We build welding equipment for shops that make recessed manhole covers. We need a two-station robot arc-welding cell for the covers' frames. We will build the arm as well, so that we can repair it ourselves.

1. Volume: 30 cells a year.
2. Work: a floorless rectangular frame of 4 mm flat bar, 800 x 364 mm outside. All four corners must be held square for welding.
3. One station is loaded while the other is welded. For loading, the work comes at least 300 mm away from its welding position, in 2 s or less.
4. Each station carries 2,000 N of work, on a surface 850 to 1,050 mm above the floor.
5. The six-axis arm carries 6 kg, centred 80 mm ahead of its flange and 80 mm off the flange's axis. It repeats within ±0.1 mm.
6. Interfaces: tool flange ISO 9409-1-40-4-M6; arm foot with four M16 screws on a 300 mm square, as on our other lines.
7. Welding is MIG/MAG, 350 A at 60 % duty. The current must not pass through guides or bearings.
8. Supply is 380 V, three phases, and air at 6 bar. The arm draws no more than 4.5 kW; the welding source has its own feeder.
9. Spatter and grinding dust are everywhere: the arm is to be IP54.
10. Everything stands on 5 x 4 m of floor. Our customers' cranes lift 1,000 kg, so no single lift may exceed that.
11. Emergency stops are needed for the loader, at the controls and for whoever teaches the arm. Each stops the arm, the stations and the welding, and shuts off and vents the air supply.
12. Factory cost, with the welding source: 45,000 euros or less.

The customer supplies fencing and fume extraction.

The designer's answer:

**What the frame and the torch ask for**

1. **Load cases.** A station moves about 375 kg: 200 kg of work and an estimated 175 kg of plate, fixture and drive. The arm's worst case is the stretched arm with 6 kg. The tool's centre then lies √(190² + 80²) = 206 mm from the wrist centre.

**Two stations round one arm**

2. **Two parallel benches, 2,080 mm apart, with the arm midway.** A turntable would need a slewing drive and a rotating feed for air and welding current, and the arm would wait while it turned. Separate benches also keep each lift near 600 kg. Bolted floor ties join them on site; on one welded base, the finished benches would exceed the crane's limit.

3. **Reach.** The farthest frame corner lies √(490² + 1,232²) = 1,326 mm from J1 in plan. The wire's tip is 467 mm beyond the wrist centre. With the hand sloping down 40°, the wrist centre must come about 980 mm from J2. The links give 570 + √(660² + 130²) = 1,243 mm.

4. **Each table slides 350 mm lengthwise.** It needs only two positions, so an air cylinder and two shock absorbers replace a servo screw; this serves the cost aim. The 63 mm cylinder pushes with 1,870 N at 6 bar and pulls with 1,680 N. At 300 mm/s, a stop takes ½ x 375 x 0.3² + 1,870 x 0.025 = 64 J. Each absorber is rated at 136 J.

5. **Two size 30 rails, 320 mm apart.** A 2,000 N load on the plate's edge puts 2,000 x 570 / 320 = 3.6 kN on one rail's two carriages, each rated at 38.7 kN. The 80 x 100 x 5 beams span 1,370 mm between pedestals and sag less than 0.2 mm under the moving 375 kg, if it is centred.

**Holding a frame that has no floor**

6. **Nine guided air clamps of 480 N on each table.** Clamps from outside alone would bow the thin bars inward. So four side clamps grip the long bars against flat pads, and two datum clamps grip one cross bar against end anvils. Two end clamps push the rest home against that bar, and a corner clamp closes the near joint. Jaws and anvils are blackened C45.

7. **Welding current has its own way home.** The bare aluminium fixture plate passes it to two sprung brass shoes on a 40 x 15 copper rail. Phenolic shims and bushes insulate the plate from carriages and drive. They also part each jaw from its slide, or some current would pass from the jaws through the clamps' guide rods. The main leads are 70 mm²: 350 / 70 = 5 A/mm².

**An arm that six catalogue drives can hold**

8. **Low-backlash reducers.** One arc minute at J1 moves the stretched wrist by 0.4 mm, so ordinary planetary gearboxes lose. J1 to J3 have cycloidal reducers and J4 to J6 strain wave units. Their own main bearings carry the links; at J5, a ball bearing on the fork's other side helps.

9. **Iron below J2, aluminium beyond it.** Estimated masses are 14 kg for the upper arm, 25 for the elbow with feeder, 8 for the forearm and 3 for the wrist.

| Axis | Needed | Drive gives |
|---|---|---|
| J1 | about 50 kg m² x 10 rad/s² = 500 N m | 900 N m peak |
| J2 | 9.81 x (14 x 0.29 + 25 x 0.62 + 8 x 1.02 + 3 x 1.24 + 6 x 1.45) = 394 N m | 410 N m rated |
| J3 | about 120 N m, reckoned likewise | 165 N m rated |
| J4 | 6 x 9.81 x 0.206, plus the wrist = 13 N m | 20 N m rated |
| J5 | 13 N m | 16 N m rated |
| J6 | 6 x 9.81 x 0.08 = 4.7 N m | 6 N m rated |

Motors of 1.5 kW (J2), 1.2 kW (J1, J3) and 100 W (J4 to J6) drive them, all with brakes and absolute encoders.

10. **The J5 and J6 motors sit in the forearm.** They lie 300 and 188 mm behind the wrist centre and drive by toothed belts. Motors at the wrist would widen it and load J2 further.

11. **The arm stands on two 100 x 100 x 8 ties.** The stretched links and their load put 480 N m on J1, which tilts the ties' middle by 480,000 x 1,460 / (12 x 210,000 x 8.4 x 10⁶) = 3.3 x 10⁻⁵ rad, or about 0.06 mm at the torch.

**Leads through turning joints**

12. **Power, signals, gas and the welding lead rise through J1.** Over 600 mm of free length, 165° makes 275° a metre; the cable is rated for 360°. A conduit takes the smaller leads past J2 and J3. The welding lead continues in free air. O-rings, lip seals, glands and sealant close the arm.

13. **Stops.** Door, pendant and button stand each have a two-channel stop. It opens the servo supply, centres the table valves, vents the air through two dump valves a bench and stops the welding source. The centred valve traps air in the table cylinder, which could drive the table when a jam is freed or a tube is pulled off. So a hand valve on each bench, its lever 340 mm below the plate, first vents both ends of the cylinder together; how far the table creeps meanwhile is to be tested. An emptied cylinder would leap at full pressure, so the controls then switch the table valve before the soft-start valve lets the air in slowly.

**Making thirty a year**

- Base and turret: sand-cast ductile iron. Upper arm, elbow, forearm and belt covers: sand-cast A356. Patterns suit 30 sets; dies would not pay. Most walls have draft, and most seats carry 3 mm for milling.
- Wrist pieces, caps and flanges: turned, then drilled or milled. Gears: hobbed and case hardened, with ground bores.
- Benches: laser-cut, bent and sawn S235, welded. The rail pads are milled loose, shimmed level and screwed on. This avoids milling a 2.1 m weldment and serves the cost aim.
- Mount plate: its seat is faced after it is welded to the ties.
- Fixture plates: routed 6061-T6 plate. Cabinets: bent DC01 sheet, 2 mm in the shells and 3 mm in roofs and floors.
- Bought: motors, reducers, bearings, belts, rails, cylinders, valves, feeder, torch, collision sensor, transformer, pendant and welding source.

**Assembly and service**

1. Weld and paint the benches; bolt and dowel the ties between them.
2. Fit pads, rails, carriages and drive arm, then the fixture plate, cylinder, return contact, clamps and valves.
3. Join turret, J1 reducer and base; add the J2 drive, upper arm and elbow.
4. Build the wrist into the forearm, tension the belts by the slots in the motor plates, screw the forearm to the elbow, draw in the motor leads, and close the covers.
5. Set the arm on its dowels, draw in the welding lead and gas hose, and add feeder and torch.
6. Place cabinets, source and button stand; test every stop.

Belts are reached under two covers. Paired holes take a gauge at each axis's zero. The encoder cell lies beside the power socket, so it is changed with the main switch locked off and the arm's plugs drawn, although the count of motor turns is then lost. The encoders keep the angle within a turn, and one motor turn moves an axis by at least 360 / 105 = 3.4°, which the gauge can't mistake. So each axis is jogged to its zero, proved by the gauge with the arm at rest, and counted anew. J4 and J6 have no stops, so they are first turned until the torch cable is neither wound round the forearm nor twisted; a whole turn too many would overtwist the leads inside J4.

**Check against the brief**

- Volume: processes chosen for 30 a year.
- Frame held: met for 800 x 364 in 4 mm bar, if both long bars are cut to one length, since their ends set the left cross bar; torch access at the corners and squareness after welding to be tested.
- Loading: 350 mm against 300, met. 350 / 300 = 1.2 s plus damping; to be tested.
- 2,000 N at 950 mm: met. At the plate's corner it puts 2,000 x 570 / 320 x 1,080 / 680 = 5.7 kN on one carriage, rated at 38.7 kN. That bends the beam to at most 5,700 x 1,370 / 4 / 48,000 = 41 MPa; S235 yields at 235 MPa.
- 6 kg: J2 has only 4 % in hand on estimated masses; to be tested. The masses, leads included, must first be reckoned from the model; above 410 N m, J2 needs a larger drive.
- ±0.1 mm: to be tested.
- Flange and foot: met, with four M6 on a 40 mm circle and four M16 on a 300 mm square.
- 350 A, clear of guides and bearings: met by layout, at the table's rails and at the clamps' guide rods; heating of torch and shoes at 60 % duty, and how the jaws' shims and bushes stand the welding heat, to be tested.
- 380 V and 6 bar: met. The motors total 4.2 kW at the shaft; the draw against 4.5 kW is to be tested. All at full power would need 4.2 / 4.5 = 93 % efficiency, which motors, drivers and transformer don't reach together, so the controls must limit the axes' joint power.
- IP54: to be tested.
- Floor: about 4.5 x 3.6 m with leads, met; the wire drum has no place yet and must stand within the 5 x 4 m. Heaviest lift: about 600 kg by estimate; to be weighed.
- Emergency stops: provided at all three places; the safety relay and servo drivers are still to be chosen, and the stops' function and their reach from both loading places are to be tested.
- Cost: not costed; bought units, material and labour must be summed against the 45,000 euros before release. Air-driven tables, screwed rail pads and sand castings serve it.

Weak spots still open: a stop also releases the clamps' grip; the buyer is to be asked whether a frame may come loose then, or the clamps need check valves. The conduit bends close to its R60 limit at the ends of J3; its tightest bend must be measured in the model, and its loop lengthened if that is under R60. A J1 runaway at full speed bends the stop post, which is then replaced; whether the bending post halts the arm must be worked out, and a thicker one drawn if it doesn't.

design.py (build123d, millimetres) builds the pieces and their assembly, and ends with product, the parts list, where each made piece names the folder of its shop programs. Its other words: bodies: what moves as one, the first standing still; joins: how the copies of a body hold; joints: a tree, each at 0 in the pose drawn; stops: copies that meet at the end of a range; couples: gears, screws, belts and cables; followers: pushed along until they touch; cables: drawn only; order: each copy with the way it comes from, and how far; show: about six seconds of the product at work; carries: the load of its use; yearly: how many are made in a year; spec: the ratings, loads, sizes and flows of such a product; drives: what moves each axis; tools: tool points with their payload; tolerances: datums, sizes and fits that matter, by piece. Part 1 of 7:

FILE: design.py
"""Two-station arc welding cell for recessed manhole covers: a six-axis arm between two sliding fixture tables."""

import math
from contextlib import contextmanager
from functools import cache
from typing import NamedTuple

from build123d import *


UP, DOWN = Vector(0, 0, 1), Vector(0, 0, -1)
FRONT, BACK = Vector(1, 0, 0), Vector(-1, 0, 0)
LEFT, RIGHT = Vector(0, 1, 0), Vector(0, -1, 0)
ON = (Align.CENTER, Align.CENTER, Align.MIN)
UNDER = (Align.CENTER, Align.CENTER, Align.MAX)

# Metric screws, by thread: pitch, clearance hole, cap head, counterbore, hexagon key
PITCH = {3: 0.5, 4: 0.7, 5: 0.8, 6: 1, 8: 1.25, 10: 1.5, 12: 1.75, 16: 2, 20: 2.5}
CLEAR = {3: 3.4, 4: 4.5, 5: 5.5, 6: 6.6, 8: 9, 10: 11, 12: 13.5, 16: 18}
HEAD = {3: 5.5, 4: 7, 5: 8.5, 6: 10, 8: 13, 10: 16, 12: 18, 16: 24}
COUNTERBORE = {3: 6.5, 4: 8, 5: 10, 6: 11, 8: 15, 10: 18, 12: 20, 16: 26}
KEY = {3: 2.5, 4: 3, 5: 4, 6: 5, 8: 6, 10: 8, 12: 10, 16: 14}
BUTTON_HEAD = {4: (7.6, 2.2, 2.5), 5: (9.5, 2.75, 3), 6: (10.5, 3.3, 4), 8: (14, 4.4, 5)}  # across, high, key
HEXAGON = {4: (7, 3.2, 2.8), 6: (10, 5.2, 4), 12: (18, 10.8, 7.5), 20: (30, 18, 12.5)}  # across flats, nut, bolt head
G38 = (16.66, 1.337)  # pipe thread ISO 228: diameter, pitch
DOWEL, LONG_DOWEL = (6, 16), (8, 30)
LEAD_IN = 0.5  # chamfer on seats and spigots
EDGE_BREAK = 0.25  # on cut edges that a hand meets
PLAY = 0.04  # a pilot's clearance, taken off the spigot
TIGHT = 0.01  # interference of a ball bearing's seats
DRAFT = 1.5  # degrees, on most walls of the patterns
STOCK = 3  # machining allowance on the castings

# ---------------------------------------------------------------- the arm: links and pose
ARM_X, BENCH_Y = 1260, (0, 2080)
J2_X, J2_Z = 160, 560
UPPER_L = 570
J4_Z = 130  # the forearm's axis above J3
FORE_L = 660
FLANGE_X = 110
J1_POSE, J2_POSE, J3_POSE, J5_POSE = 90, -19, 15, 5


class Motor(NamedTuple):
    """An AC servo motor with brake and encoder."""
    flange: float
    length: float
    pilot: float
    pilot_h: float
    pcd: float
    screw: int
    ear: float  # thickness of its flange
    shaft: float
    shaft_l: float
    key: float  # 0: a flat


class Reducer(NamedTuple):
    """A closed reducer: its flange lies on z = 0, its input points down and its output up."""
    flange: float
    flange_h: float
    pcd: float
    screws: int
    screw: int
    body: float
    below: float
    above: float
    output: float
    output_z: float
    output_pcd: float
    output_screws: int
    output_screw: int
    bore: float


# Catalogue sizes of the drives
MOTOR_130 = Motor(130, 185, 110, 5, 145, 8, 12, 22, 55, 6)
MOTOR_110 = Motor(110, 160, 95, 5, 130, 8, 12, 19, 40, 6)
MOTOR_40 = Motor(40, 100, 30, 2.5, 46, 4, 6, 8, 25, 0)
J1_UNIT = Reducer(222, 22, 204, 12, 8, 180, 12, 42, 150, 50, 120, 8, 10, 66)
J2_UNIT = Reducer(190, 24, 175, 12, 8, 160, 13, 36, 120, 43, 90, 8, 10, 26)
J3_UNIT = Reducer(145, 20, 135, 12, 6, 124, 12, 31, 90, 38, 62, 8, 8, 22)
J4_UNIT = Reducer(95, 8, 84, 12, 3, 74, 25.5, 13, 62, 19, 46, 8, 4, 28)
J5_UNIT = Reducer(80, 6, 71, 8, 3, 60, 0.5, 22, 44, 26, 24, 6, 4, 12)
J6_UNIT = Reducer(70, 7, 62, 8, 3, 50, 18, 20, 30, 24, 17, 6, 3, 10)
J1_RATIO, J2_RATIO, J3_RATIO, WRIST_RATIO = 32.54, 105, 81, 50
J1_PORTS_AT, J2_PORT_PCD, J3_PORT_PCD = (95, 62, 349.5), 154, 124  # to fill and to vent each grease chamber
O_RING = 2  # cord, on the pilots of the three large reducers
J1_SEAL, J4_SEAL = (45, 62, 8), (18, 30, 7)  # DIN 3760 lip seals on the two cable tubes: shaft, bore, width
J1_RANGE, J2_RANGE, J3_RANGE = (-165, 165), (-75, 135), (-83, 170)  # each has a stop two degrees further on
# A rubber ring on the upper arm meets a lug of the turret or the elbow: the ring's radius from the joint, its angle on the arm, the lugs' thickness
STOP_RING, J2_STOP, J3_STOP = (36, 16), (133, 80, 30), (105, 245, 22)
# Each axis has a pair of these holes, one in each link. A two-pin gauge enters both only at the axis's zero
ZERO_HOLE = (4, 4)

# Base
FOOT, FOOT_H, FOOT_HOLES, JACK_HOLES = 340, 20, 300, 260
FOOT_PINS = ((155, -115), (-155, 115))
BASE_D, BASE_H, IRON_WALL = 330, 270, 8
BASE_DECK, BASE_SEAT, BASE_BOSS, BASE_BOSS_D = 244, 240, 220, 170
BOX_X, BOX_W, BOX_H = -240, 180, 205  # connector box
BOX_WINDOW, BOX_WINDOW_Z = (130, 140), 105
J1_TUBE_D, J1_TUBE_WALL, J1_TUBE_FLANGE, J1_TUBE_PCD = J1_SEAL[0], 3.5, 72, 60
FACE_GROOVE, TUBE_GROOVE_Z = (80, 3, 1.5), 10  # O-rings under the J1 output (diameter, width, depth) and on the tube
# The leads round the welding lead in the J1 tube: diameter and angle; and the angles of those that go on in the conduit
J1_LEADS = {"gas": (8, 0), "feeder": (8, 48), "J3": (9, 98), "J4": (6, 143), "J5": (6, 180), "J6": (6, 217), "J1": (9, 260), "J2": (9, 311)}
CONDUIT_LEADS = {"gas": 0, "feeder": 67, "J3": 138, "J4": 200, "J5": 250, "J6": 301}
J1_LEAD_PCD, CONDUIT_LEAD_PCD = 27, 16
ENTRY_GROMMET, ENTRY_GAS_X = (64, 5, 25, 54), 17  # under the base: flange, its height, sleeve's length, sealing rib; and where the gas hose passes beside the welding lead
STOP_X, STOP_POST, STOP_FOOT, STOP_HOLES_Y = -188, (30, 91, 20), (150, 25), (-62, -35, 35, 62)  # the J1 stop
J1_BUFFER, J1_BUFFER_Z = (20, 10), 79

# Turret
RIM_D, RIM_Z, RIM_H = 346, 273, 20
DRUM_D, DECK_Z, DECK_T = 332, 355, 15
J1_SEAT = BASE_SEAT + J1_UNIT.output_z
GEAR_ROOM_D, GEAR_ROOM_Z, PINION_HOLE = 250, 312, 56
J1_MODULE, J1_TEETH, J1_PINION_TEETH = 1.5, 96, 32
J1_CENTRES = J1_MODULE * (J1_TEETH + J1_PINION_TEETH) / 2
J1_GEAR_Z, J1_GEAR_W, J1_GEAR_BORE, J1_GEAR_PCD = 315, 14, 60, 76
SHOULDER_R, SHOULDER_LEFT, BARREL_RIGHT = 112, 22, -91
NECK = [(30, 330), (140, 330), (172, 400), (245, 495), (160, 600), (62, 560)]  # in side view
HUB_Y = -98  # the output faces of the J2 and J3 reducers
J2_SEAT = HUB_Y + J2_UNIT.output_z
HUMP_LEFT, HUMP_WINDOW, HUMP_WINDOW_AT = 32, (70, 46), (-45, 397)  # the leads are laid in by this window
HUMP_COVER, HUMP_COVER_HOLES, HUMP_GLANDS, WELDING_GLAND_AT = (96, 64, 4), 82, (-24, 24), (-114, 378)
CONDUIT_D, CONDUIT_HOLE, CONDUIT_PITCH = 34.5, 32, 52
CONDUIT_AT, CONDUIT_WAY = (30, -178, 420), (0.88, -0.25, 0.4)
# The facets of the hump over the J1 tube, which ends on the right in the conduit's wedge: a point and the outward normal
HUMP = [((0, 0, 315), (0, 0, -1)), (CONDUIT_AT, CONDUIT_WAY), ((0, HUMP_LEFT, 370), (0, 1, 0)), ((0, HUMP_LEFT, 444), (0, 0.75, 0.66)),
        ((-105, -105, 370), (-1, -0.8, 0.03)), ((0, -212, 400), (-0.1, -1, 0)), ((0, -156, 335), (0, -0.55, -0.83)), ((0, -156, 335), (-0.55, -0.55, -0.7)),
        *[(spot, (x, side * 0.04, z)) for spot, x, z in (((-25, 0, 482), -0.55, 0.83), ((-25, 0, 482), 0.45, 0.89), ((62, 0, 400), 1, 0), ((-152, 0, 370), -1, 0.05))
          for side in (-1, 1)]]
MOTOR_PAD, MOTOR_WALL = 112, 24
FEED_RIB_W, FEED_RIBS, FEED_RIB_TURN = 30, 3, 52  # these in the shoulder, and one in the drum, feed the reducers' ledges as they freeze
LIFT_BOSS_AT, LIFT_BOSS_D = (-38, -95, 492), 44
LUG_X, LUG_W = 196, 30  # J1 stop lug

# Upper arm
UPPER_INNER, UPPER_OUTER, UPPER_PARTING, ALLOY_WALL = -94, -175, -112, 8
UPPER_BIG_R, UPPER_SMALL_R, UPPER_WAIST, UPPER_BLEND, UPPER_EDGE = 112, 78, (72, 60), 160, 16
LOWER_WINDOW, UPPER_WINDOW = (70, 24, 150), (48, 20, -112)  # radius at the hub, radius of the tip, the tip's distance
PANEL_Z, PANEL_W, PANEL_T = (190, 425), (100, 88), 3
HUB_FLOOR, HUB_RELIEF = -120, (46, 9)

# Elbow
TUBE_R, TUBE_BACK, TUBE_FRONT, TUBE_BORE, TUBE_PCD = 70, -125, 104, 112, 126
INLET_PEGS = (60, 120)  # degrees: the bosses of the two case screws that lie in the conduit's inlet
ELBOW_R, ELBOW_LEFT, WEB_RIGHT = 84, 15, -58
J3_SEAT = HUB_Y + J3_UNIT.output_z
WEB = [(-72, -40), (0, -76), (96, -76), (96, 130), (-95, 130)]  # in side view
INLET_AT, INLET_SIZE = (78, -116, J4_Z), (48, 88)  # the conduit's boss, long and high; the conduit loops outside the upper arm
PAD_Z, PAD_X, PAD_W, PAD_HOLES = 212, (-60, 90), 72, ((-40, 70), 24)  # the feeder's pad
TAIL_BORE, TAIL_PCD, TAIL_H = 100, 116, 22

# Forearm, from the wrist centre
FORE_BACK, FORE_DRUM_D, FORE_FLANGE_T, FORE_BORE, FORE_PCD = -476, 138, 16, 80, 124
FORE_ANGLES = (-22, 0, 22, 158, 180, 202)  # its screws, from straight above
FORE_BOX_X, FORE_R, FORE_SIDE, FORE_RIM = -412, 50, 58, 7.5
FORK_X, FORK_W, POCKET_Y = -95, 39, 45
FORE_WALL = 7  # the core follows the blunt back at this distance
COVER_H, COVER_WALL, COVER_BEVEL, COVER_SEAT = 20, 3.5, 12, 5
COVER_SCREW_X, COVER_SCREW_Z = (-362, -245, -70), 42
BELT_PITCH, BELT_W = 3, 9  # HTD 3M
J5_BELT, J5_CENTRES, J5_PULLEYS = 225, 299.96, (20, 30)  # teeth of the belt, centres, teeth at the motor and at the reducer
J6_BELT, J6_CENTRES, J6_PULLEYS = 145, 187.5, (20, 20)
MOTOR_WINDOW, MOTOR_PLATE, PLATE_HOLES = (50, 46), (84, 54, 3), (68, 38)
PULLEY_Y, PULLEY_HUB, PULLEY_L, SHAFT_FLAT = 52.5, 7.5, 20.2, 3.5

# J4 cartridge, along the forearm from J3
J4_DISC_T, J4_SEAT, J4_CASE_FRONT, J4_ROOM_D = 8, 160, 172, 100
J4_MODULE, J4_TEETH, J4_PINION_TEETH, J4_INPUT_D, J4_INPUT_PCD, J4_INPUT_Z = 1, 42, 24, 34, 27.5, -31.5
J4_CENTRES = J4_MODULE * (J4_TEETH + J4_PINION_TEETH) / 2
J4_TUBE = (J4_SEAL[0], 1, 92)  # diameter, wall, length
J4_RING_D, J4_RING_T = 136, 10
BACKLASH = 0.08

# Wrist, from its centre
WRIST_D, WRIST_BACK, WRIST_FLAT, WRIST_FLAT_X, NOSE_X = 74, -37, 27, 34, 72
CROSS_BORE, CROSS_FLOOR, TRUNNION_PCD = 33, -19, 41
BEVEL_MODULE, BEVEL_TEETH, BEVEL_FACE, BEVEL_BACK, MITRE_TURN = 1, 20, 4.5, 20, 4
WRIST_BEARING, SHAFT_BEARING = (25, 37, 7, 28.8), (8, 16, 5, 10.6)  # 6805 and 688: bore, outside, width, inner ring
WRIST_BEARING_Y, SHAFT_BEARING_Y = 42, (22, 45.5)
SPACER = (8, 10.5, 2)  # behind each mitre gear and the J6 pulley
FLANGE_D, FLANGE_PCD, FLANGE_PILOT, FLANGE_PIN = 50, 40, 25, 6  # ISO 9409-1-40-4-M6

# Torch, from the flange: x across, z along J6
BRACKET_T, BRACKET_W, BRACKET_FOOT, BRACKET_RISE, BRACKET_PAD = 8, 56, (-28, 48), (62, 112), 84
TORCH_LEAN, TORCH_BEND = 20, 35
SENSOR_SIZE, SENSOR_AT = (52, 52, 62), 54
TORCH_D, TORCH_BACK, NECK_D, NECK_STRAIGHT, NECK_R, NECK_END, NOZZLE = 30, 85, 17, 62, 85, 32, (21, 85)

# Feeder, from J3
FEEDER_PLATE, FEEDER_PLATE_X, FEEDER_CORNER = (270, 176, 20), 68, 6
FEEDER_BASE_T, FEEDER_SINK, WIDE_WASHER = 4, 13, (6.4, 18, 1.6)  # the plate's screws lie 5 under the live feeder; ISO 7093
HOOD_X, HOOD_H, HOOD_T = (-62, 200), 207, 2
FEEDER_X, FEEDER_SIZE, FEEDER_HOLES_AT, WIRE_Y, WIRE_Z = 105, (170, 84, 150), (140, 104), 18, 96
GRIP = (44, 165)
GUIDE_SIZE, GUIDE_T, GUIDE_EYES = (56, 105, 88), 4, (32, 66)  # the bracket for wire liner and welding lead behind the shoulder
FEEDER_LUG_AT = (-55, 8, 30)
SMALL_GROMMET, LARGE_GROMMET = (14, 10, 4), (25, 18, 6)  # hole, bore, depth

# Connector plate and battery board
PLUG_SIZE, PLUG_Y, PLUG_WINDOW, PLUG_PITCH, PLUG_PLATE_T = (113, 43, 29), 30, (86, 35), (103, 32), 5  # rectangular connector, size 16B
PLUG_H, BRIDGE, BRIDGE_T = 100, (56, 122, 85), 3
BOARD, BOARD_HOLES, BOARD_Z, BOARD_OFF = (100, 30, 1.6), 90, 50, 10

# ---------------------------------------------------------------- a bench, from the end with the cylinder
BED, BED_Z, BED_WINDOW, BED_FEET, JACK_X = (2400, 770, 12), 20, (2000, 440), (2280, 660), 1305
DECK, DECK_WALL, DECK_BEND = (2138, 560, 93), 6, 8
RIB, RIB_PITCH, END_RIB_PITCH, GUSSET, GUSSETS_APART = (98, 78, 10), 515, 255, (66, 250, 10), 190
PEDESTALS, PEDESTAL_W, PEDESTAL_T, CAP_T, CAP_LIP = ((155, 455), (1980, 265)), 390, 8, 12, 15  # each: start, length
FRAME_L, FRAME_W, FRAME_Z, BEAM, CROSS_X = 2104, 400, 765, (80, 100, 5, 7), 710
RAIL_X, RAIL_L, RAIL_PAD, RAIL_SEAT, PAD_PITCH = 1500, 1200, (60, 15), 12, (280, 44)  # each rail lies against a milled shoulder
SHIM_T, BUSH = 3, (8.4, 10, 17, 3)  # they insulate the table from its guides and drive; the bush: bore, sleeve, flange, its height
RAIL, RAIL_PITCH, CARRIAGE, CARRIAGE_HOLES, CARRIAGE_APART = (28, 26, 20.5), 80, (97.4, 60, 45, 70), 40, 680  # size 30
TABLE, TABLE_X, TABLE_CORNER = (1480, 820, 25), 1300, 12
STROKE, CYLINDER_Z, CYLINDER_BORE, CYLINDER_E, CYLINDER_CAP, CYLINDER_COLLAR, CYLINDER_WH = 350, 520, 63, 75, 40.5, 45, 25  # ISO 15552
CYLINDER_FLANGE, CYLINDER_HOLES, AIR_HOLES = (120, 75, 12), (100, 50), (36, 95)
SPARE_STROKE, FLOATING_JOINT, FLOW_CONTROL = 5, (31, 40), (19, 24)  # the piston never meets its caps
STOP_BAR, STRIKER, BUFFER_Z = (60, 20), (68, 60, 10), 815  # the table's end stops
SHOCK, SHOCK_STROKE, SHOCK_OUT = (25, 1.5, 110), 25, 40  # shock absorber: thread, pitch, length; its nose stands out of the bar
COVER, COVER_Z, COVER_T, COVER_FLANGE, COVER_HOLES_APART = (510, 150, 260), 562, 2, 28, 150
PUSH_ROD_D, ROD_PITCH = 25, 1.5
TRAY_X, TRAY_Y, TRAY_Z, TRAY_H = (1060, 1390), (-195, 75), 470, 95
TRAY_T, TRAY_BEND = 10, 16  # the tray's floor carries the cylinder's full force, both ways, to the drive tube's weld
DRIVE_TUBE, DRIVE_PAD, DRIVE_PAD_HOLES = (120, 80, 4, 6), (200, 160, 12), (164, 124)
HOLDER, HOLDER_X, HOLDER_HOLES, SHOE_X = (220, 60, 136), 1250, 196, (25, 75)
SENSOR_BOX, SENSOR_BOX_AT = (30, 52, 18), (-92, 106)
SHOE_D, SHOE_L, SHOE_BORE, SHOE_SPRING = 40, 40, 63, (3, 30, 52)  # spring of 126 N: wire, outside, free length
SHOE_LEAD_D, SHOE_SOCKET, LEAD_HOLE = 12, 9, 20  # 35 mm2 from each shoe
RETURN_RAIL, RETURN_RAIL_X, RETURN_RAIL_Z, POST_D, POST_APART = (740, 40, 15), 1585, 630, 30, 690
WELDING_D, LUG, PLATE_LUG_AT, RAIL_LUG_X = 17, (24, 4, 16.5, 44), (230, -70), 300  # H01N2-D 70 mm2; its lug: width, palm, barrel, length
SHELF, SHELF_AT, SHELF_EAR = (630, 80, 8), (1925, 772), (60, 22)
VALVE_X, VALVE_Y, VALVE_HOLES = (1660, 1815, 1935, 2055, 2175), (-280, -245, -245, -245, -245), (22, -13)
DUMP_Y, DUMP_Z = -140, (450, 625)  # the valves that vent the table's and the clamps' air
HAND_VALVE_AT = (120, 634)  # it vents both ends of the table's cylinder
AIR_UNIT_AT, AIR_UNIT_OUT, LUBRICATOR_X, REGULATOR_X = (255, 625), 52, 95, 245
SWITCH_BOX_AT, SWITCH_BOX = (2085, 520), (130, 180, 70)

# Clamps: the middle of each cylinder's front face on the plate, and the way that it pushes.
# They hold a frame of flat bars, 800 x 364, and close in this order: the datum clamps grip the right cross bar against the end anvils;
# the end clamps push the left cross bar and both side bars home against it; the side clamps grip these; the corner clamp shuts the near joint.
SIDE_CLAMPS = [(x, y, -90) for x in (-200, 200) for y in (-110, 250)]
END_CLAMPS = [(-400, y, 0) for y in (-100, 120)]
DATUM_CLAMPS = [(388, y, 0) for y in (105, -70)]
CORNER_CLAMP = (500, -200, 180)
CLAMP_BODY, CLAMP_BASE, CLAMP_BASE_X, CLAMP_STROKE, CLAMP_PLATE, CLAMP_GUIDES = (95, 80, 46), (122, 92, 12), -51, 20, 12, 58
CLAMP_HOLES = ((-10, 15), (-69, -15))
JAW_T, JAW_H, JAW_LIFT, JAW_HOLES, END_JAW_L, SIDE_JAW_L, CORNER_JAW_L = 25, 72, 4, 44, 115, 180, 80
ANVIL, ANVIL_GAP, ANVIL_HOLES, ANVIL_PAD_T, ANVIL_PAD_HOLES = (22, 180, 82), 2, 116, 10, 70  # bars of 2.5 to 21 are gripped
END_ANVIL, END_ANVIL_Y = (28, 140, 60), (125, -80)
LOCATOR, LOCATOR_HOLES, LOCATOR_X, END_LOCATOR_AT = (60, 50, 8), 32, 75, (-319, 10)  # they guide the bars' feet as these are dropped in
HOSE_HOLE, HOSE_RING_AT, HOSE_RING = 50, (-600, 50), (100, 12)
TUBE_HOLES_AT = ((-130, 100), (150, 100), (680, -90))  # so that no air tube crosses a bar
MANIFOLD, MANIFOLD_X, MANIFOLD_Y, MANIFOLD_HOLES, PORT_PITCH = (40, 190, 40), -520, 15, 174, 11  # under the plate

# Floor ties and the arm's plate
TIE, TIE_APART, TIE_END, TIE_HOLES, TIE_PAD = (100, 100, 8, 10), 350, (170, 100, 10), 140, (170, 60, 20)
TIE_PIN_Z = 20  # above one of the screws
MOUNT, MOUNT_SEAT, MOUNT_SEAT_W = (440, 440, 20), 19, 360

# ---------------------------------------------------------------- behind the benches
SHEET_T, LID_T, RETURN_W = 2, 3, 30
CABINET_AT, CABINET, CABINET_FOOT = (3040, 1730), (530, 660, 1240), (60, 130, 5)  # its door swings clear of table 2
DOOR_D, DOOR_GAP, HINGE_Z, EYES_APART = 20, 6, (190, 650, 1130), 380
VENT, VENT_CUT, DOOR_VENTS, SIDE_VENTS = 165, 140, ((40, 400), (-130, 400)), ((190, 1090), (390, 260))
BUTTON_D, DOOR_BUTTONS, DOOR_BUTTON_Z, MAIN_SWITCH_AT, LOCK_AT, CLIP_AT = 22, (130, 50, -30, -125), 1120, (250, 950), (270, 110), (-55, 1030)
PENDANT, PENDANT_AT, HOOK = (230, 430, 55), (200, 920), (30, 46, 2)
LOW_AT, LOW, SKID, FAN, FAN_HOLES, FAN_Z, PANEL_INSET = (3120, 705), (490, 710, 940), (55, 55, 4, 5), 120, 105, (200, 790), 12
TRANSFORMER, TRANSFORMER_HOLES = (200, 420, 380), (170, 340)
GLAND_D, GLAND_X, CABINET_GLANDS, LOW_GLANDS = 25, 180, (-180, -120, -60, 0, 60, 120, 180), (-40, 40)  # in the cabinets' floors
LARGE_GLAND, SMALL_GLAND = (GLAND_D, 17, 30, 30), (16, 9, 20, 22)  # thread, bore, across flats, height
ARM_SOCKETS_AT = (215, 330)  # in the control cabinet's back
GLAND_HOLE, CLINCH = GLAND_D + 0.2, (5.4, 0.9, 7.9, 2)  # self-clinching nut M4: shank and body
PENDANT_LEAD_Z, DOOR_STUD_AT = 510, (-250, 800)
TERMINALS, TERMINALS_Z, TERMINAL_HOLES, EARTH_AT = (44, 300, 48), 760, 330, (-220, 600)
BOND_D, BOND_AT = 6, (-240, 120)  # 10 mm2 from benches and arm to a stud on the control cabinet
TOOTHED_T = 0.7  # DIN 6798 washer M6, its teeth pressed flat
DIN_RAIL = (35, 27, 7.5, 1)  # EN 60715 top hat: across the flanges, across the channel, height, thickness
SOURCE_AT, SOURCE, SOURCE_Z, CASTOR_D = (3250, -155), (690, 385, 610), 90, 75
STAND_AT, STAND_FOOT, STAND_H, STAND_BOX, STAND_BUTTONS = (3950, -705), (350, 440, 12), 735, (250, 410, 115), (100, 125)


# ================================================================ features that many pieces share
class Cut(NamedTuple):
    """Like features, cut square into a face whose outward normal is `way`."""
    kind: str  # drilled, tapped, reamed, bored or faced
    spots: list
    way: Vector
    d: float  # a faced seat may be (length, width)
    depth: float
    through: bool = True
    head: float = 0  # counterbore
    sink: float = 0
    above: float = 0  # what stands over the face is taken off up to here
    cored: float = 0  # the opening that is there before
    fine: float = 0  # the pitch of a fine thread


def plane(spot, way=UP):
    way = Vector(way).normalized()
    across = UP if abs(way.X) > 0.8 else FRONT
    return Plane(spot, x_dir=across - way * across.dot(way), z_dir=way)


def at(spot, way=UP, turn=0):
    return plane(spot, way).location * Rot(0, 0, turn)


def ring(centre, way, pcd, count, start=0.5):
    """Points on a bolt circle: `count` of them from `start` pitches on, or at the angles listed."""
    angles = [(k + start) * 360 / count for k in range(count)] if isinstance(count, int) else count
    return [(at(centre, way, angle) * Pos(pcd / 2, 0)).position for angle in angles]


def grid(xs, ys, zs):
    xs, ys, zs = (v if isinstance(v, (tuple, list)) else (v,) for v in (xs, ys, zs))
    return [Vector(x, y, z) for x in xs for y in ys for z in zs]


def pair(apart, middle=0):
    return middle - apart / 2, middle + apart / 2


def drilled(spots, way, d, depth, through=True):
    return Cut("drilled", [Vector(s) for s in spots], Vector(way), d, depth, through)


def clearance(spots, way, screw, depth, sink=0, above=0):
    return Cut("drilled", [Vector(s) for s in spots], Vector(way), CLEAR[screw], depth, True, COUNTERBORE[screw] if sink or above else 0, sink, above)


def tapped(spots, way, screw, depth, through=False, fine=0):
    return Cut("tapped", [Vector(s) for s in spots], Vector(way).normalized(), screw, depth, through, fine=fine)


def reamed(spots, way, d, depth, through=True):
    return Cut("reamed", [Vector(s) for s in spots], Vector(way), d, depth, through)


def bored(spot, way, d, depth, cored=0, through=False):
    return Cut("bored", [Vector(spot)], Vector(way), d, depth, through, cored=cored)


def faced(spot, way, d, above=STOCK, cored=0):
    return Cut("faced", [Vector(spot)], Vector(way), d, 0, False, above=above, cored=cored)


def pin_hole(spots, way):
    """For half of a dowel's length, in a bought unit."""
    return drilled(spots, way, DOWEL[0], DOWEL[1] / 2, through=False)


def zero_hole(spot, way, proud=0):
    """`proud`: how far the spot lies outside a drafted wall."""
    return drilled([spot], way, ZERO_HOLE[0], ZERO_HOLE[1] + proud, through=False)


def pitch_of(cut):
    return cut.fine or PITCH[cut.d]


def tap_drill(cut):
    return round(cut.d - pitch_of(cut) + 0.01, 1)


SEAT_CORNER = 10.5  # a milled seat's corner radius
REAM_STOCK, REAM_SHORT = 0.2, 0.6  # what a reamer takes on the diameter, and how far it stops short of the drill's cone


def cutter(cut):
    """The room that one feature takes, under z = 0."""
    r, point = (0, 0) if isinstance(cut.d, tuple) else (cut.d / 2, math.tan(math.radians(31)))
    if not r:
        with BuildPart() as room:
            with BuildSketch():
                RectangleRounded(*cut.d, SEAT_CORNER)
            extrude(amount=cut.above)
        return room.part
    if cut.kind == "faced":
        wall = [(r, cut.above), (r, 0), (0, 0)]
    elif cut.kind == "bored":
        wall = [(r + LEAD_IN, 0), (r, -LEAD_IN), (r, -cut.depth), (0, -cut.depth)]
    elif cut.kind in ("tapped", "reamed") and not cut.through:
        core, floor = (tap_drill(cut) / 2, -cut.depth - 3 * pitch_of(cut)) if cut.kind == "tapped" else (r - REAM_STOCK / 2, -cut.depth - REAM_SHORT)
        wall = [(r, 0), (r, -cut.depth), (core, -cut.depth), (core, floor), (0, floor - core * point)]
    else:
        mouth = [(cut.head / 2, cut.above), (cut.head / 2, -cut.sink), (r, -cut.sink)] if cut.head else [(r, 0)]
        wall = [*mouth, (r, -cut.depth), (0, -cut.depth - r * point * (not cut.through))]
    with BuildPart() as room:
        with BuildSketch(Plane.XZ):
            Polygon((0, wall[0][1]), *wall, align=None)
        revolve()
    return room.part


def machine(*cuts):
    """Takes the features out of the piece that is being built."""
    for cut in cuts:
        room = cutter(cut)
        with Locations(*[at(spot, cut.way) for spot in cut.spots]):
            add(room, mode=Mode.SUBTRACT)


def half_section(profile):
    """A turned outline from its corners (diameter, z) or (diameter, z, chamfer), as points (radius, z)."""
    corners, points = [Vector(c[0] / 2, c[1]) for c in profile], []
    for k, (corner, given) in enumerate(zip(corners, profile)):
        if len(given) == 2:
            points.append(corner)
        else:
            points += [corner + (corners[(k + step) % len(corners)] - corner).normalized() * given[2] for step in (-1, 1)]
    return [(p.X, p.Y) for p in points]


def turned(profile):
    with BuildPart() as body:
        with BuildSketch(Plane.XZ):
            Polygon(*half_section(profile), align=None)
        revolve()
    return body.part


def drafted(outline, y0, y1, parting=0, edge=0):
    """A side view (x, z) drawn out from the parting to y0 and y1, with draft and rounded edges."""
    with BuildPart() as body:
        for y in (y0, y1):
            if y != parting:
                extrude(Plane.XZ.offset(-parting) * outline, amount=abs(y - parting), dir=(0, math.copysign(1, y - parting), 0), taper=DRAFT)
        for face, radius in zip((0, -1), edge if isinstance(edge, tuple) else (edge, edge)):
            if radius:
                fillet(body.faces().filter_by(Plane.XZ).sort_by(Axis.Y)[face].edges(), radius)
    return body.part


def rounded(corners, radius, inset=0):
    with BuildSketch() as outline:
        Polygon(*corners, align=None)
        if inset:
            offset(amount=-inset, kind=Kind.INTERSECTION)
        fillet(outline.vertices(), radius)
    return outline.sketch


def teardrop(r0, r1, length, start=0):
    """Two circles on the y axis and their common tangents."""
    lean = math.asin((r0 - r1) / length)
    c, s = math.cos(lean), math.sin(lean)
    with BuildSketch() as outline:
        Polygon((r0 * c, start + r0 * s), (r1 * c, start + length + r1 * s), (-r1 * c, start + length + r1 * s), (-r0 * c, start + r0 * s), align=None)
        for r, y in ((r0, start), (r1, start + length)):
            with Locations((0, y)):
                Circle(r)
    return outline.sketch


def facetted(facets, edge, inset=0):
    """The body that the facets bound, its edges rounded."""
    with BuildPart() as body:
        Box(1200, 1200, 1200)
        for spot, way in facets:
            way = Vector(way).normalized()
            split(bisect_by=Plane(Vector(spot) - way * (inset + edge), z_dir=way), keep=Keep.BOTTOM)
        offset(amount=edge)
    return body.part


def bent(path, t, r):
    """The section of a strip t thick, on the left of the path, bent with inner radius r."""
    near = [Vector(p) for p in path]
    sides = [(b - a).normalized().rotate(Axis.Z, 90) for a, b in zip(near, near[1:])]
    far = [p + (m + n) * (t / (1 + m.dot(n))) for p, m, n in zip(near, sides[:1] + sides, sides + sides[-1:])]
    with BuildSketch() as section:
        Polygon(*[(p.X, p.Y) for p in near + far[::-1]], align=None)
        for p, q, m, n in zip(near[1:], far[1:], sides, sides[1:]):
            for corner, radius in zip((q, p) if m.cross(n).Z > 0 else (p, q), (r, r + t)):
                fillet(section.vertices().sort_by_distance(corner)[0], radius)
    return section.sketch


def tray(length, width, height, t, *cuts):
    """A sheet on z = 0 with its four edges bent up, corner to corner."""
    with BuildPart() as body:
        for side, a, b in ((Plane.XZ, length, width), (Plane.YZ, width, length)):
            extrude(side * bent([(-a / 2, height), (-a / 2, 0), (a / 2, 0), (a / 2, height)], t, t), amount=b / 2 - 2 * t, both=True)
            with BuildSketch(side):
                with Locations(*[(x, 3 * t) for x in pair(a - t)]):
                    Rectangle(t, height - 3 * t, align=ON[::2])
            extrude(amount=b / 2 - t - 0.3, both=True)
        machine(*cuts)
    return body.part


def hollow_section(size, length, *cuts):
    """Rectangular tube along z, about its middle."""
    w, h, wall, r = size
    with BuildPart() as body:
        with BuildSketch():
            RectangleRounded(w, h, r)
            RectangleRounded(w - 2 * wall, h - 2 * wall, r - wall, mode=Mode.SUBTRACT)
        extrude(amount=length / 2, both=True)
        machine(*cuts)
    return body.part


def plate(length, width, t, *cuts, corner=0):
    """A flat piece on z = 0, with its holes."""
    with BuildPart() as body:
        with BuildSketch():
            RectangleRounded(length, width, corner) if corner else Rectangle(length, width)
        extrude(amount=t)
        machine(*cuts)
    return body.part


def deburred(blank, above=-math.inf, shortest=0):
    """Breaks the cut edges of a plate, a bent sheet or a tube, from a height and a length on; round holes and clinch seats stay as cut."""
    with BuildPart() as body:
        add(blank)
        normals = {}
        for face in body.faces():
            for edge in face.edges():
                normals.setdefault(edge, []).append(face.normal_at(edge @ 0.5))
        sharp = [edge for edge, sides in normals.items() if not edge.is_closed and sides[0].dot(sides[-1]) < 0.5]
        chamfer([edge for edge in sharp if edge.center().Z > above and edge.length > shortest], EDGE_BREAK)
    return body.part


def turned_piece(profile, *cuts):
    with BuildPart() as body:
        add(turned(profile))
        machine(*cuts)
    return body.part


def block(xs, ys, zs, mode=Mode.ADD):
    """Adds a box between the given planes to the piece that is being built."""
    with Locations(tuple(sum(v) / 2 for v in (xs, ys, zs))):
        Box(*(abs(b - a) for a, b in (xs, ys, zs)), mode=mode)


def peg(spot, way, d, length, mode=Mode.ADD):
    """Adds a cylinder that stands on `spot` to the piece that is being built."""
    with Locations(at(spot, way)):
        Cylinder(d / 2, length, align=ON, mode=mode)


def o_ring_groove(d, z):
    """Takes a groove out of a round of diameter d on the piece that is being built."""
    low, high = pair(1.4 * O_RING, z)
    add(turned([(d - 1.6 * O_RING, low), (d + 1, low), (d + 1, high), (d - 1.6 * O_RING, high)]), mode=Mode.SUBTRACT)


def spur_outline(module, teeth):
    """Involute teeth of 20 degrees; one points along x."""
    pitch, angle = module * teeth / 2, math.radians(20)
    base, tip, root = pitch * math.cos(angle), pitch + module, pitch - 1.25 * module
    roll = lambda r: math.tan(a := math.acos(min(base / r, 1))) - a
    half = lambda r: (math.pi * module / 2 - BACKLASH) / (2 * pitch) + roll(pitch) - roll(r)
    point = lambda r, a: (r * math.cos(a), r * math.sin(a))
    low = max(base, root + 0.2 * module)
    foot = half(low) + 0.1 * module / root
    flank = lambda side: [point(r, side * half(r)) for r in (low, pitch, tip)]
    tooth = [Edge.make_line(point(root, -foot), flank(-1)[0]), Edge.make_three_point_arc(*flank(-1)), Edge.make_line(flank(-1)[2], flank(1)[2]),
             Edge.make_three_point_arc(*flank(1)[::-1]), Edge.make_line(flank(1)[0], point(root, foot)), Edge.make_line(point(root, foot), point(root, 2 * math.pi / teeth - foot))]
    return Face(Wire([edge.rotate(Axis.Z, 360 * k / teeth) for k in range(teeth) for edge in tooth]))


def gear(profile, module, teeth, span, *cuts):
    with BuildPart() as wheel:
        add(turned(profile))
        with BuildSketch(Plane.XY.offset(span[0])):
            Circle(module * (teeth / 2 + 3))
            add(spur_outline(module, teeth), mode=Mode.SUBTRACT)
        extrude(amount=span[1] - span[0], mode=Mode.SUBTRACT)
        machine(*cuts)
    return wheel.part


# ================================================================ the arm's castings: skin, rooms, machining
J2_AT = Vector(J2_X, 0, J2_Z)
J1_MOTOR_AT = Vector(0, J1_CENTRES, DECK_Z)
BOX_SCREWS = grid(BOX_X, pair(BOX_WINDOW[0] + 24), pair(BOX_WINDOW[1] + 16, BOX_WINDOW_Z))
JACK_SPOTS = grid(pair(JACK_HOLES), pair(FOOT_HOLES), FOOT_H)
FOOT_SPOTS = grid(pair(FOOT_HOLES), pair(FOOT_HOLES), FOOT_H)


def case_ring(unit, centre, way):
    return ring(centre, way, unit.pcd, unit.screws)


def output_ring(unit, centre, way):
    return ring(centre, way, unit.output_pcd, unit.output_screws)


def motor_ring(motor, centre, way, turn=0):
    return ring(centre, way, motor.pcd, [turn + a for a in ((45, 135, 225, 315) if motor.key else (45, 225))])


def stop_lugs(centre, stop, angles):
    """Adds the two lugs that the stop ring meets beyond these angles, taken in side view from +x upward."""
    radius, _, t = stop
    for angle, side in zip(sorted(angles), (-1, 1)):
        near, far = side * STOP_RING[0] / 2, side * (STOP_RING[0] / 2 + t)
        corners = [Vector(c).rotate(Axis.Z, angle + side) for c in ((radius - 50, near), (radius + 14, near), (radius + 6, far), (radius - 50, far))[::side]]
        add(drafted(rounded([(centre.X + c.X, centre.Z + c.Y) for c in corners], 6), BARREL_RIGHT + 1, 0, edge=(2, 0)))


@cache
def base_skin():
    trough = BASE_D / 2 - 2 * IRON_WALL
    with BuildPart() as skin:
        with BuildSketch(Plane.XY.offset(-STOCK)):
            Circle(BASE_D / 2)
        extrude(amount=BASE_H + STOCK, taper=1)
        fillet(skin.edges().sort_by(Axis.Z)[-1], 3)
        with BuildSketch(Plane.XY.offset(-STOCK)):
            RectangleRounded(FOOT, FOOT, 20)
        extrude(amount=FOOT_H + STOCK, taper=DRAFT)
        with BuildPart() as box:
            with BuildSketch(Plane.XY.offset(-STOCK)):
                with Locations(((BOX_X - 5) / 2, 0)):
                    RectangleRounded(5 - BOX_X, BOX_W + 12, 10)
            extrude(amount=BOX_H + STOCK, taper=1)
            fillet(box.faces().sort_by(Axis.Z)[-1].edges(), 5)
            split(bisect_by=Plane.YZ.offset(BOX_X))
        with BuildPart(mode=Mode.SUBTRACT) as well:
            with BuildSketch(Plane.XY.offset(BASE_H)):
                Circle(trough)
            extrude(amount=BASE_DECK - BASE_H, taper=3)
            fillet(well.edges().sort_by(Axis.Z)[0], 6)
    return skin.part


@cache
def base_room():
    inside, roof = BASE_D - 2 * IRON_WALL, BASE_DECK - 10
    with BuildPart() as room:
        add(turned([(0, -STOCK), (inside - 24, -STOCK), (inside - 24, 10), (inside, 22), (inside - 8, roof, 8), (BASE_BOSS_D + 40, roof),
                    (BASE_BOSS_D, BASE_BOSS - STOCK), (0, BASE_BOSS - STOCK)]))
        with BuildSketch(plane((-100, 0, BOX_WINDOW_Z), BACK)):
            RectangleRounded(BOX_H - 26, BOX_W - 12, 12)
        extrude(amount=-100 - BOX_X - 14)
        with BuildSketch(plane((-100, 0, BOX_WINDOW_Z), BACK)):
            RectangleRounded(*BOX_WINDOW[::-1], 15)
        extrude(amount=-100 - BOX_X + 12)
    return room.part


J1_OUTPUT_HOLES = clearance(output_ring(J1_UNIT, (0, 0, BASE_BOSS), DOWN), DOWN, J1_UNIT.output_screw, BASE_SEAT - BASE_BOSS)
J1_TUBE_HOLES = tapped(ring((0, 0, BASE_BOSS), DOWN, J1_TUBE_PCD, 4), DOWN, 4, 10)
BASE_CUTS = [
    faced((-38, 0, 0), DOWN, (440, 365), cored=BASE_D - 50),
    faced((0, 0, BASE_BOSS), DOWN, BASE_BOSS_D - 10),
    J1_OUTPUT_HOLES, J1_TUBE_HOLES,
    bored((0, 0, BASE_DECK), UP, J1_UNIT.output, BASE_DECK - BASE_SEAT),
    bored((0, 0, BASE_SEAT), UP, J1_TUBE_D, BASE_SEAT - BASE_BOSS, through=True),
    drilled([s - UP * FOOT_H for s in FOOT_SPOTS], DOWN, CLEAR[16], FOOT_H),
    tapped(grid(STOP_X, STOP_HOLES_Y, BOX_H), UP, 10, 12, through=True),
    tapped(JACK_SPOTS, UP, 10, FOOT_H, through=True),
    tapped(BOX_SCREWS, BACK, 5, 9),
]
J1_TUBE_MOUTH = bored((0, 0, BASE_BOSS), DOWN, J1_TUBE_D, 3)  # it leads in the tube's O-ring
J1_PIN = reamed([(J1_UNIT.output_pcd / 2, 0, BASE_SEAT)], UP, DOWEL[0], DOWEL[1] / 2, through=False)
BASE_PINS = reamed([(*s, 0) for s in FOOT_PINS], DOWN, LONG_DOWEL[0], FOOT_H)
BASE_EARTH = tapped([(BOX_X + 22, -55, BOX_H)], UP, 6, 12, through=True)
J1_ZERO_WAY = BACK.rotate(Axis.Z, 25)
BASE_ZERO = zero_hole(J1_ZERO_WAY * (BASE_D / 2 - 4) + UP * (BASE_H - 12), J1_ZERO_WAY, 1)


def make_base():
    with BuildPart() as base:
        add(base_skin())
        add(base_room(), mode=Mode.SUBTRACT)
        machine(*BASE_CUTS, J1_TUBE_MOUTH, J1_PIN, BASE_PINS, BASE_EARTH, BASE_ZERO)
        with BuildSketch(Plane.XY.offset(BASE_SEAT)):
            Circle((FACE_GROOVE[0] + FACE_GROOVE[1]) / 2)
            Circle((FACE_GROOVE[0] - FACE_GROOVE[1]) / 2, mode=Mode.SUBTRACT)
        extrude(amount=-FACE_GROOVE[2], mode=Mode.SUBTRACT)
    return base.part


def shoulder_outline(inset=0):
    with BuildSketch() as outline:
        Polygon(*NECK, align=None)
        with Locations((J2_X, J2_Z)):
            Circle(SHOULDER_R)
        fillet([v for v in outline.vertices() if v.Y > NECK[0][1] + 1 and v.Y < J2_Z + 60], 60)
        if inset:
            offset(amount=-inset)
    return outline.sketch


@cache
def turret_skin():
    with BuildPart() as skin:
        with BuildPart() as drum:
            add(turned([(0, RIM_Z), (RIM_D, RIM_Z, 2), (RIM_D, RIM_Z + RIM_H, 3), (DRUM_D, RIM_Z + RIM_H + 3), (DRUM_D - 4, DECK_Z - 7), (0, DECK_Z - 2)]))
            fillet(drum.edges().filter_by(GeomType.CIRCLE).sort_by(Axis.Z)[-1], 18)
        add(drafted(shoulder_outline(), BARREL_RIGHT, SHOULDER_LEFT + STOCK, edge=(5, 8)))
        add(facetted(HUMP, 14))
        add(drafted(rounded([(-MOTOR_PAD / 2, 325), (MOTOR_PAD / 2, 325), (MOTOR_PAD / 2, DECK_Z + 7), (-MOTOR_PAD / 2, DECK_Z + 7)], 3), 0, J1_CENTRES + MOTOR_PAD / 2 + 2))
        with BuildPart() as boss:
            with Locations(Vector(LIFT_BOSS_AT) + DOWN * 50):
                Cone(LIFT_BOSS_D / 2 + 8, LIFT_BOSS_D / 2, 50, align=ON)
            fillet(boss.edges().sort_by(Axis.Z)[-1], 4)
        add(drafted(rounded([(140, RIM_Z - 10), (LUG_X, RIM_Z - 10), (LUG_X, RIM_Z + 22), (140, RIM_Z + 50)], 5), -LUG_W / 2, LUG_W / 2, edge=2))
        stop_lugs(J2_AT, J2_STOP, [J2_STOP[1] - angle for angle in J2_RANGE])
        split(bisect_by=Plane.XY.offset(RIM_Z))
    return skin.part


@cache
def turret_rooms():
    """The cores: under the deck, over it, and the shoulder's grease chamber."""
    roof, ledge = DECK_Z - DECK_T, J1_UNIT.body - 2 * STOCK
    with BuildPart() as under:
        add(turned([(0, RIM_Z), (DRUM_D - 2 * IRON_WALL, RIM_Z), (DRUM_D - 2 * IRON_WALL - 4, roof - 2, 10), (GEAR_ROOM_D + 2 * IRON_WALL + 4, roof, 4),
                    (GEAR_ROOM_D + 2 * IRON_WALL, J1_SEAT - STOCK), (ledge, J1_SEAT - STOCK), (ledge, GEAR_ROOM_Z), (GEAR_ROOM_D, GEAR_ROOM_Z, 3),
                    (GEAR_ROOM_D, roof, 4), (0, roof)]))
        with Locations((J1_MOTOR_AT.X, J1_MOTOR_AT.Y, roof)):
            Cylinder(PINION_HOLE / 2 - STOCK - 1, DECK_T + 2 * STOCK, align=ON)
        peg(J1_MOTOR_AT + DOWN * STOCK, UP, MOTOR_110.pilot - 2 * STOCK, 3 * STOCK)
        block(pair(FEED_RIB_W), ((GEAR_ROOM_D + IRON_WALL) / 2, DRUM_D / 2), (J1_SEAT + 1, DECK_Z), Mode.SUBTRACT)
    with BuildPart() as over:
        add(facetted(HUMP, 6, IRON_WALL))
        block((35, 70), (BARREL_RIGHT + IRON_WALL + 2, SHOULDER_LEFT - IRON_WALL - 2), (DECK_Z, 436))
        with BuildPart():
            add(drafted(shoulder_outline(IRON_WALL), BARREL_RIGHT + IRON_WALL, SHOULDER_LEFT - IRON_WALL))
            with Locations(at(J2_AT, LEFT)):
                Cylinder(SHOULDER_R - 1, 300, mode=Mode.SUBTRACT)
        with BuildSketch(Plane.XZ):
            with Locations(HUMP_WINDOW_AT):
                RectangleRounded(*HUMP_WINDOW, 15)
        extrude(amount=-HUMP_LEFT - 1)
        with Locations(at(J2_AT, LEFT)):
            Cylinder(SHOULDER_R + 1, 300, mode=Mode.SUBTRACT)
        with Locations(Vector(LIFT_BOSS_AT)):
            Cylinder(LIFT_BOSS_D / 2 - 6, 40, align=UNDER, mode=Mode.SUBTRACT)
        split(bisect_by=Plane.XY.offset(DECK_Z - STOCK))
    with BuildPart() as barrel:
        add(grease_room(J2_UNIT, MOTOR_130, J2_AT, J2_SEAT, SHOULDER_LEFT, SHOULDER_R - IRON_WALL - 2))
        with BuildSketch(plane(J2_AT + LEFT * J2_SEAT, RIGHT)):
            with PolarLocations((J2_UNIT.body + FEED_RIB_W) / 2, FEED_RIBS, FEED_RIB_TURN):
                RectangleRounded(FEED_RIB_W, FEED_RIB_W, 5)
        extrude(amount=J2_SEAT - SHOULDER_LEFT, mode=Mode.SUBTRACT)
    return under.part, over.part, barrel.part


def grease_room(unit, motor, centre, seat, motor_face, radius):
    """A joint's barrel inside, from the reducer's side to the motor's."""
    mouth, ledge, pilot = unit.flange + 6 - 2 * STOCK, unit.body - 2 * STOCK, motor.pilot - 2 * STOCK
    with BuildPart() as room:
        with Locations(at(centre, LEFT)):
            add(turned([(0, BARREL_RIGHT), (mouth, BARREL_RIGHT), (mouth, seat - STOCK), (ledge, seat - STOCK), (ledge, seat + 22), (2 * radius, seat + 26, 2),
                        (2 * radius, motor_face - MOTOR_WALL, 2), (pilot, motor_face - MOTOR_WALL), (pilot, motor_face + STOCK), (0, motor_face + STOCK)]))
    return room.part


def barrel_cuts(unit, motor, centre, seat, motor_face, thread=16):
    """Seats and threads for a reducer on the right of a barrel and its motor on the left."""
    inner, outer = centre + LEFT * seat, centre + LEFT * motor_face
    return [
        faced(inner, RIGHT, unit.flange + 6, above=seat - BARREL_RIGHT, cored=unit.body - 2 * STOCK),
        bored(inner, RIGHT, unit.body, unit.below + 3, cored=unit.body - 2 * STOCK),
        tapped(case_ring(unit, inner, RIGHT), RIGHT, unit.screw, thread),
        bored(outer, LEFT, motor.pilot, MOTOR_WALL, cored=motor.pilot - 2 * STOCK, through=True),
        tapped(motor_ring(motor, outer, LEFT), LEFT, motor.screw, 15),
    ]


def conduit_cuts(spot, way, turn=0):
    """The hole and threads for a conduit's flange, in a cast wall."""
    return [drilled([spot], Vector(way).normalized(), CONDUIT_HOLE, ALLOY_WALL + 2), tapped(ring(spot, way, CONDUIT_PITCH, (turn, turn + 180)), way, 5, ALLOY_WALL + 2, through=True)]


GUIDE_SPOTS = grid(J2_X - 90, SHOULDER_LEFT + STOCK, pair(50, J2_Z))
TURRET_PLUG = tapped([(132, BARREL_RIGHT, 425)], RIGHT, 12, IRON_WALL, through=True, fine=1.5)
J1_PORTS = tapped(grid(pair(2 * J1_PORTS_AT[0]), J1_PORTS_AT[1], J1_PORTS_AT[2] + 1), UP, 10, 12, through=True, fine=1)
J2_PORTS = tapped(ring(J2_AT + LEFT * SHOULDER_LEFT, LEFT, J2_PORT_PCD, (90, 270)), LEFT, 10, MOTOR_WALL, through=True, fine=1)
J1_MOTOR_HOLES = tapped(motor_ring(MOTOR_110, J1_MOTOR_AT, UP), UP, MOTOR_110.screw, DECK_T + 9, through=True)
GUIDE_HOLES = tapped(GUIDE_SPOTS, LEFT, 6, 10)
J1_SEAL_Z = DECK_Z - DECK_T + J1_SEAL[2] + LEAD_IN
J1_PILOT_DEPTH = MOTOR_110.pilot_h + 1
J1_SEAT_CUTS = [
    faced((0, 0, J1_SEAT), DOWN, GEAR_ROOM_D + 2 * IRON_WALL + 6, cored=J1_UNIT.body - 2 * STOCK),
    bored((0, 0, J1_SEAT), DOWN, J1_UNIT.body, GEAR_ROOM_Z - J1_SEAT, cored=J1_UNIT.body - 2 * STOCK, through=True),
    tapped(case_ring(J1_UNIT, (0, 0, J1_SEAT), DOWN), DOWN, J1_UNIT.screw, 15),
    bored((0, 0, DECK_Z - DECK_T), DOWN, J1_SEAL[1], J1_SEAL_Z - DECK_Z + DECK_T),
    bored((0, 0, J1_SEAL_Z), DOWN, J1_TUBE_D + 2, DECK_Z - STOCK - J1_SEAL_Z, through=True),
]

J1_MOTOR_CUTS = [
    faced(J1_MOTOR_AT + LEFT * 4, UP, (MOTOR_PAD + 10, MOTOR_PAD + 7), above=7, cored=MOTOR_110.pilot - 2 * STOCK),
    bored(J1_MOTOR_AT, UP, MOTOR_110.pilot, J1_PILOT_DEPTH, cored=PINION_HOLE - 2 * STOCK - 2),
    bored(J1_MOTOR_AT + DOWN * J1_PILOT_DEPTH, UP, PINION_HOLE, DECK_T + 4 - J1_PILOT_DEPTH, cored=PINION_HOLE - 2 * STOCK - 2, through=True),
    J1_MOTOR_HOLES,
]
J2_MOTOR_FACE = faced(J2_AT + LEFT * SHOULDER_LEFT, LEFT, MOTOR_130.pcd + 30, cored=MOTOR_130.pilot - 2 * STOCK)
J2_CUTS = barrel_cuts(J2_UNIT, MOTOR_130, J2_AT, J2_SEAT, SHOULDER_LEFT)
TURRET_CONDUIT = conduit_cuts(CONDUIT_AT, CONDUIT_WAY)
# Holes in the deck by which the casting is screwed to its fixture
TOOLING_HOLES = drilled(ring((0, 0, DECK_Z), UP, GEAR_ROOM_D + 38, (40, 140, -50)), UP, 9, DECK_T + 4)
HUMP_COVER_THREADS = tapped(grid(pair(HUMP_COVER_HOLES, HUMP_WINDOW_AT[0]), HUMP_LEFT, HUMP_WINDOW_AT[1]), LEFT, 4, IRON_WALL, through=True)
WELDING_GLAND = tapped([(WELDING_GLAND_AT[0], HUMP_LEFT, WELDING_GLAND_AT[1])], LEFT, GLAND_D, IRON_WALL, through=True, fine=1.5)
TURRET_ZEROS = [zero_hole(J1_ZERO_WAY * RIM_D / 2 + UP * (RIM_Z + RIM_H / 2), J1_ZERO_WAY), zero_hole(J2_AT + (SHOULDER_R, J2_SEAT + 10, 0), FRONT, 1)]


def make_turret():
    with BuildPart() as turret:
        add(turret_skin())
        add(turret_rooms(), mode=Mode.SUBTRACT)
        machine(*J1_SEAT_CUTS, *J1_MOTOR_CUTS, J2_MOTOR_FACE, *J2_CUTS, *TURRET_CONDUIT, GUIDE_HOLES, TURRET_PLUG, J1_PORTS, J2_PORTS, TOOLING_HOLES)
        machine(HUMP_COVER_THREADS, WELDING_GLAND, *TURRET_ZEROS)
    return turret.part


def upper_outline(inset=0):
    foot, top = UPPER_WAIST
    with BuildSketch() as outline:
        Polygon((-foot + inset, 0), (foot - inset, 0), (top - inset, UPPER_L), (-top + inset, UPPER_L), align=None)
        Circle(UPPER_BIG_R - inset)
        with Locations((0, UPPER_L)):
            Circle(UPPER_SMALL_R - inset)
        fillet([v for v in outline.vertices() if 1 < v.Y < UPPER_L - 1], UPPER_BLEND + inset)
    return outline.sketch


def upper_panel(inset=0):
    """The raised panel; `inset` gives the hollow behind it, which keeps the wall even."""
    (z0, z1), (w0, w1) = PANEL_Z, PANEL_W
    outline = rounded([(-w0 / 2, z0), (w0 / 2, z0), (w1 / 2, z1), (-w1 / 2, z1)], 10, inset / 2)
    with BuildPart() as panel:
        extrude(Plane.XZ.offset(-UPPER_OUTER - inset) * outline, amount=PANEL_T, dir=RIGHT, taper=30)
    return panel.part


@cache
def upper_skin():
    with BuildPart() as skin:
        add(drafted(upper_outline(), UPPER_OUTER, UPPER_INNER + STOCK, UPPER_PARTING, edge=(UPPER_EDGE, 0)))
        add(upper_panel())
        with Locations(*[at((0, UPPER_INNER + STOCK, z), RIGHT) for z in (0, UPPER_L)]):
            Cone(HUB_RELIEF[0] / 2, HUB_RELIEF[0] / 2 - 4, HUB_RELIEF[1], align=ON, mode=Mode.SUBTRACT)
    return skin.part


UPPER_HUBS = ((0, J2_UNIT, LOWER_WINDOW), (UPPER_L, J3_UNIT, UPPER_WINDOW))
RING_THREADS = tapped([Vector(0, UPPER_INNER, z) + FRONT.rotate(Axis.Y, -angle) * radius for z, (radius, angle, _) in ((0, J2_STOP), (UPPER_L, J3_STOP))], LEFT, 16, 24, through=True)


def upper_window(z, window):
    r0, r1, length = window
    return teardrop(r0, r1, length, z) if length > 0 else teardrop(r1, r0, -length, z + length)


@cache
def upper_room():
    """The core tapers against the skin, so that the side walls thicken toward the risers."""
    with BuildPart() as room:
        add(drafted(upper_outline(ALLOY_WALL + 1), UPPER_OUTER + ALLOY_WALL, UPPER_INNER - ALLOY_WALL, UPPER_OUTER + ALLOY_WALL, edge=(8, 4)))
        add(upper_panel(ALLOY_WALL))
        for z, unit, window in UPPER_HUBS:
            with Locations(at((0, UPPER_INNER, z), RIGHT)):
                Cone(unit.output / 2 + 14, unit.output / 2 + 2, UPPER_INNER - HUB_FLOOR + STOCK, align=ON, mode=Mode.SUBTRACT)
            extrude(Plane.XZ.offset(-UPPER_OUTER - 2 * ALLOY_WALL) * upper_window(z, window), amount=2 * ALLOY_WALL + STOCK, dir=RIGHT)
        with Locations(*[at(s, RIGHT) for s in RING_THREADS.spots]):
            Cone(17, 14, RING_THREADS.depth, align=ON, mode=Mode.SUBTRACT)
    return room.part


J2_OUTPUT_HOLES, J3_OUTPUT_HOLES = (clearance(output_ring(unit, (0, HUB_FLOOR, z), RIGHT), RIGHT, unit.output_screw, HUB_Y - HUB_FLOOR) for z, unit, _ in UPPER_HUBS)
UPPER_CUTS = [
    faced((0, UPPER_INNER, (UPPER_L + UPPER_SMALL_R - UPPER_BIG_R) / 2), LEFT, (2 * UPPER_BIG_R + 16, UPPER_L + UPPER_SMALL_R + UPPER_BIG_R + 16)),
    *[bored((0, UPPER_INNER, z), LEFT, unit.output, UPPER_INNER - HUB_Y) for z, unit, _ in UPPER_HUBS],
    *[faced((0, HUB_FLOOR, z), RIGHT, unit.output_pcd + 2 * unit.output_screw + 4) for z, unit, _ in UPPER_HUBS],
    J2_OUTPUT_HOLES, J3_OUTPUT_HOLES,
]
UPPER_PINS = reamed([(unit.output_pcd / 2, HUB_Y, z) for z, unit, _ in UPPER_HUBS], LEFT, DOWEL[0], DOWEL[1] / 2, through=False)
# Holes in the hubs' reliefs by which the casting is screwed to its fixture
UPPER_HOLDING = drilled(grid(pair(20), UPPER_INNER + STOCK - HUB_RELIEF[1], (0, UPPER_L)), LEFT, CLEAR[6], UPPER_INNER - HUB_FLOOR + 2 * STOCK - HUB_RELIEF[1])
UPPER_ZEROS = [zero_hole((UPPER_BIG_R, UPPER_PARTING + 6, 0), FRONT), zero_hole((-UPPER_SMALL_R, UPPER_PARTING + 6, UPPER_L), BACK)]


def make_upper_arm():
    with BuildPart() as arm:
        add(upper_skin())
        add(upper_room(), mode=Mode.SUBTRACT)
        machine(*UPPER_CUTS, UPPER_HOLDING, UPPER_PINS, RING_THREADS, *UPPER_ZEROS)
    return arm.part


J4_AT = Vector(0, 0, J4_Z)
TUBE = at(J4_AT, FRONT)


def inlet_boss(inset=0):
    (x0, x1), y, (z0, z1) = pair(INLET_SIZE[0], INLET_AT[0]), INLET_AT[1], pair(INLET_SIZE[1], J4_Z)
    return facetted([((x0, y, 0), (-1, -0.03, 0)), ((x1, y, 0), (1, -0.03, 0)), (INLET_AT, RIGHT), ((0, -30, 0), LEFT),
                     ((0, y, z0), (0, -0.08, -1)), ((0, y, z1), (0, -0.08, 1))], 3, inset)


@cache
def elbow_skin():
    with BuildPart() as skin:
        with Locations(TUBE):
            add(turned([(0, TUBE_BACK), (2 * TUBE_R - 8, TUBE_BACK), (2 * TUBE_R - 8, -60), (2 * TUBE_R, -30), (2 * TUBE_R, TUBE_FRONT + STOCK), (0, TUBE_FRONT + STOCK)]))
        with BuildSketch(mode=Mode.PRIVATE) as barrel:
            Circle(ELBOW_R)
        add(drafted(barrel.sketch, BARREL_RIGHT, ELBOW_LEFT + STOCK, edge=(4, 0)))
        add(drafted(rounded(WEB, 20), WEB_RIGHT, ELBOW_LEFT + STOCK, edge=(12, 0)))
        add(drafted(rounded([(PAD_X[0], J4_Z), (PAD_X[1], J4_Z), (PAD_X[1], PAD_Z + STOCK), (PAD_X[0], PAD_Z + STOCK)], 6), -PAD_W / 2, PAD_W / 2, edge=4))
        add(inlet_boss())
        stop_lugs(Vector(0, 0, 0), J3_STOP, [J3_STOP[1] - angle for angle in J3_RANGE])
    return skin.part
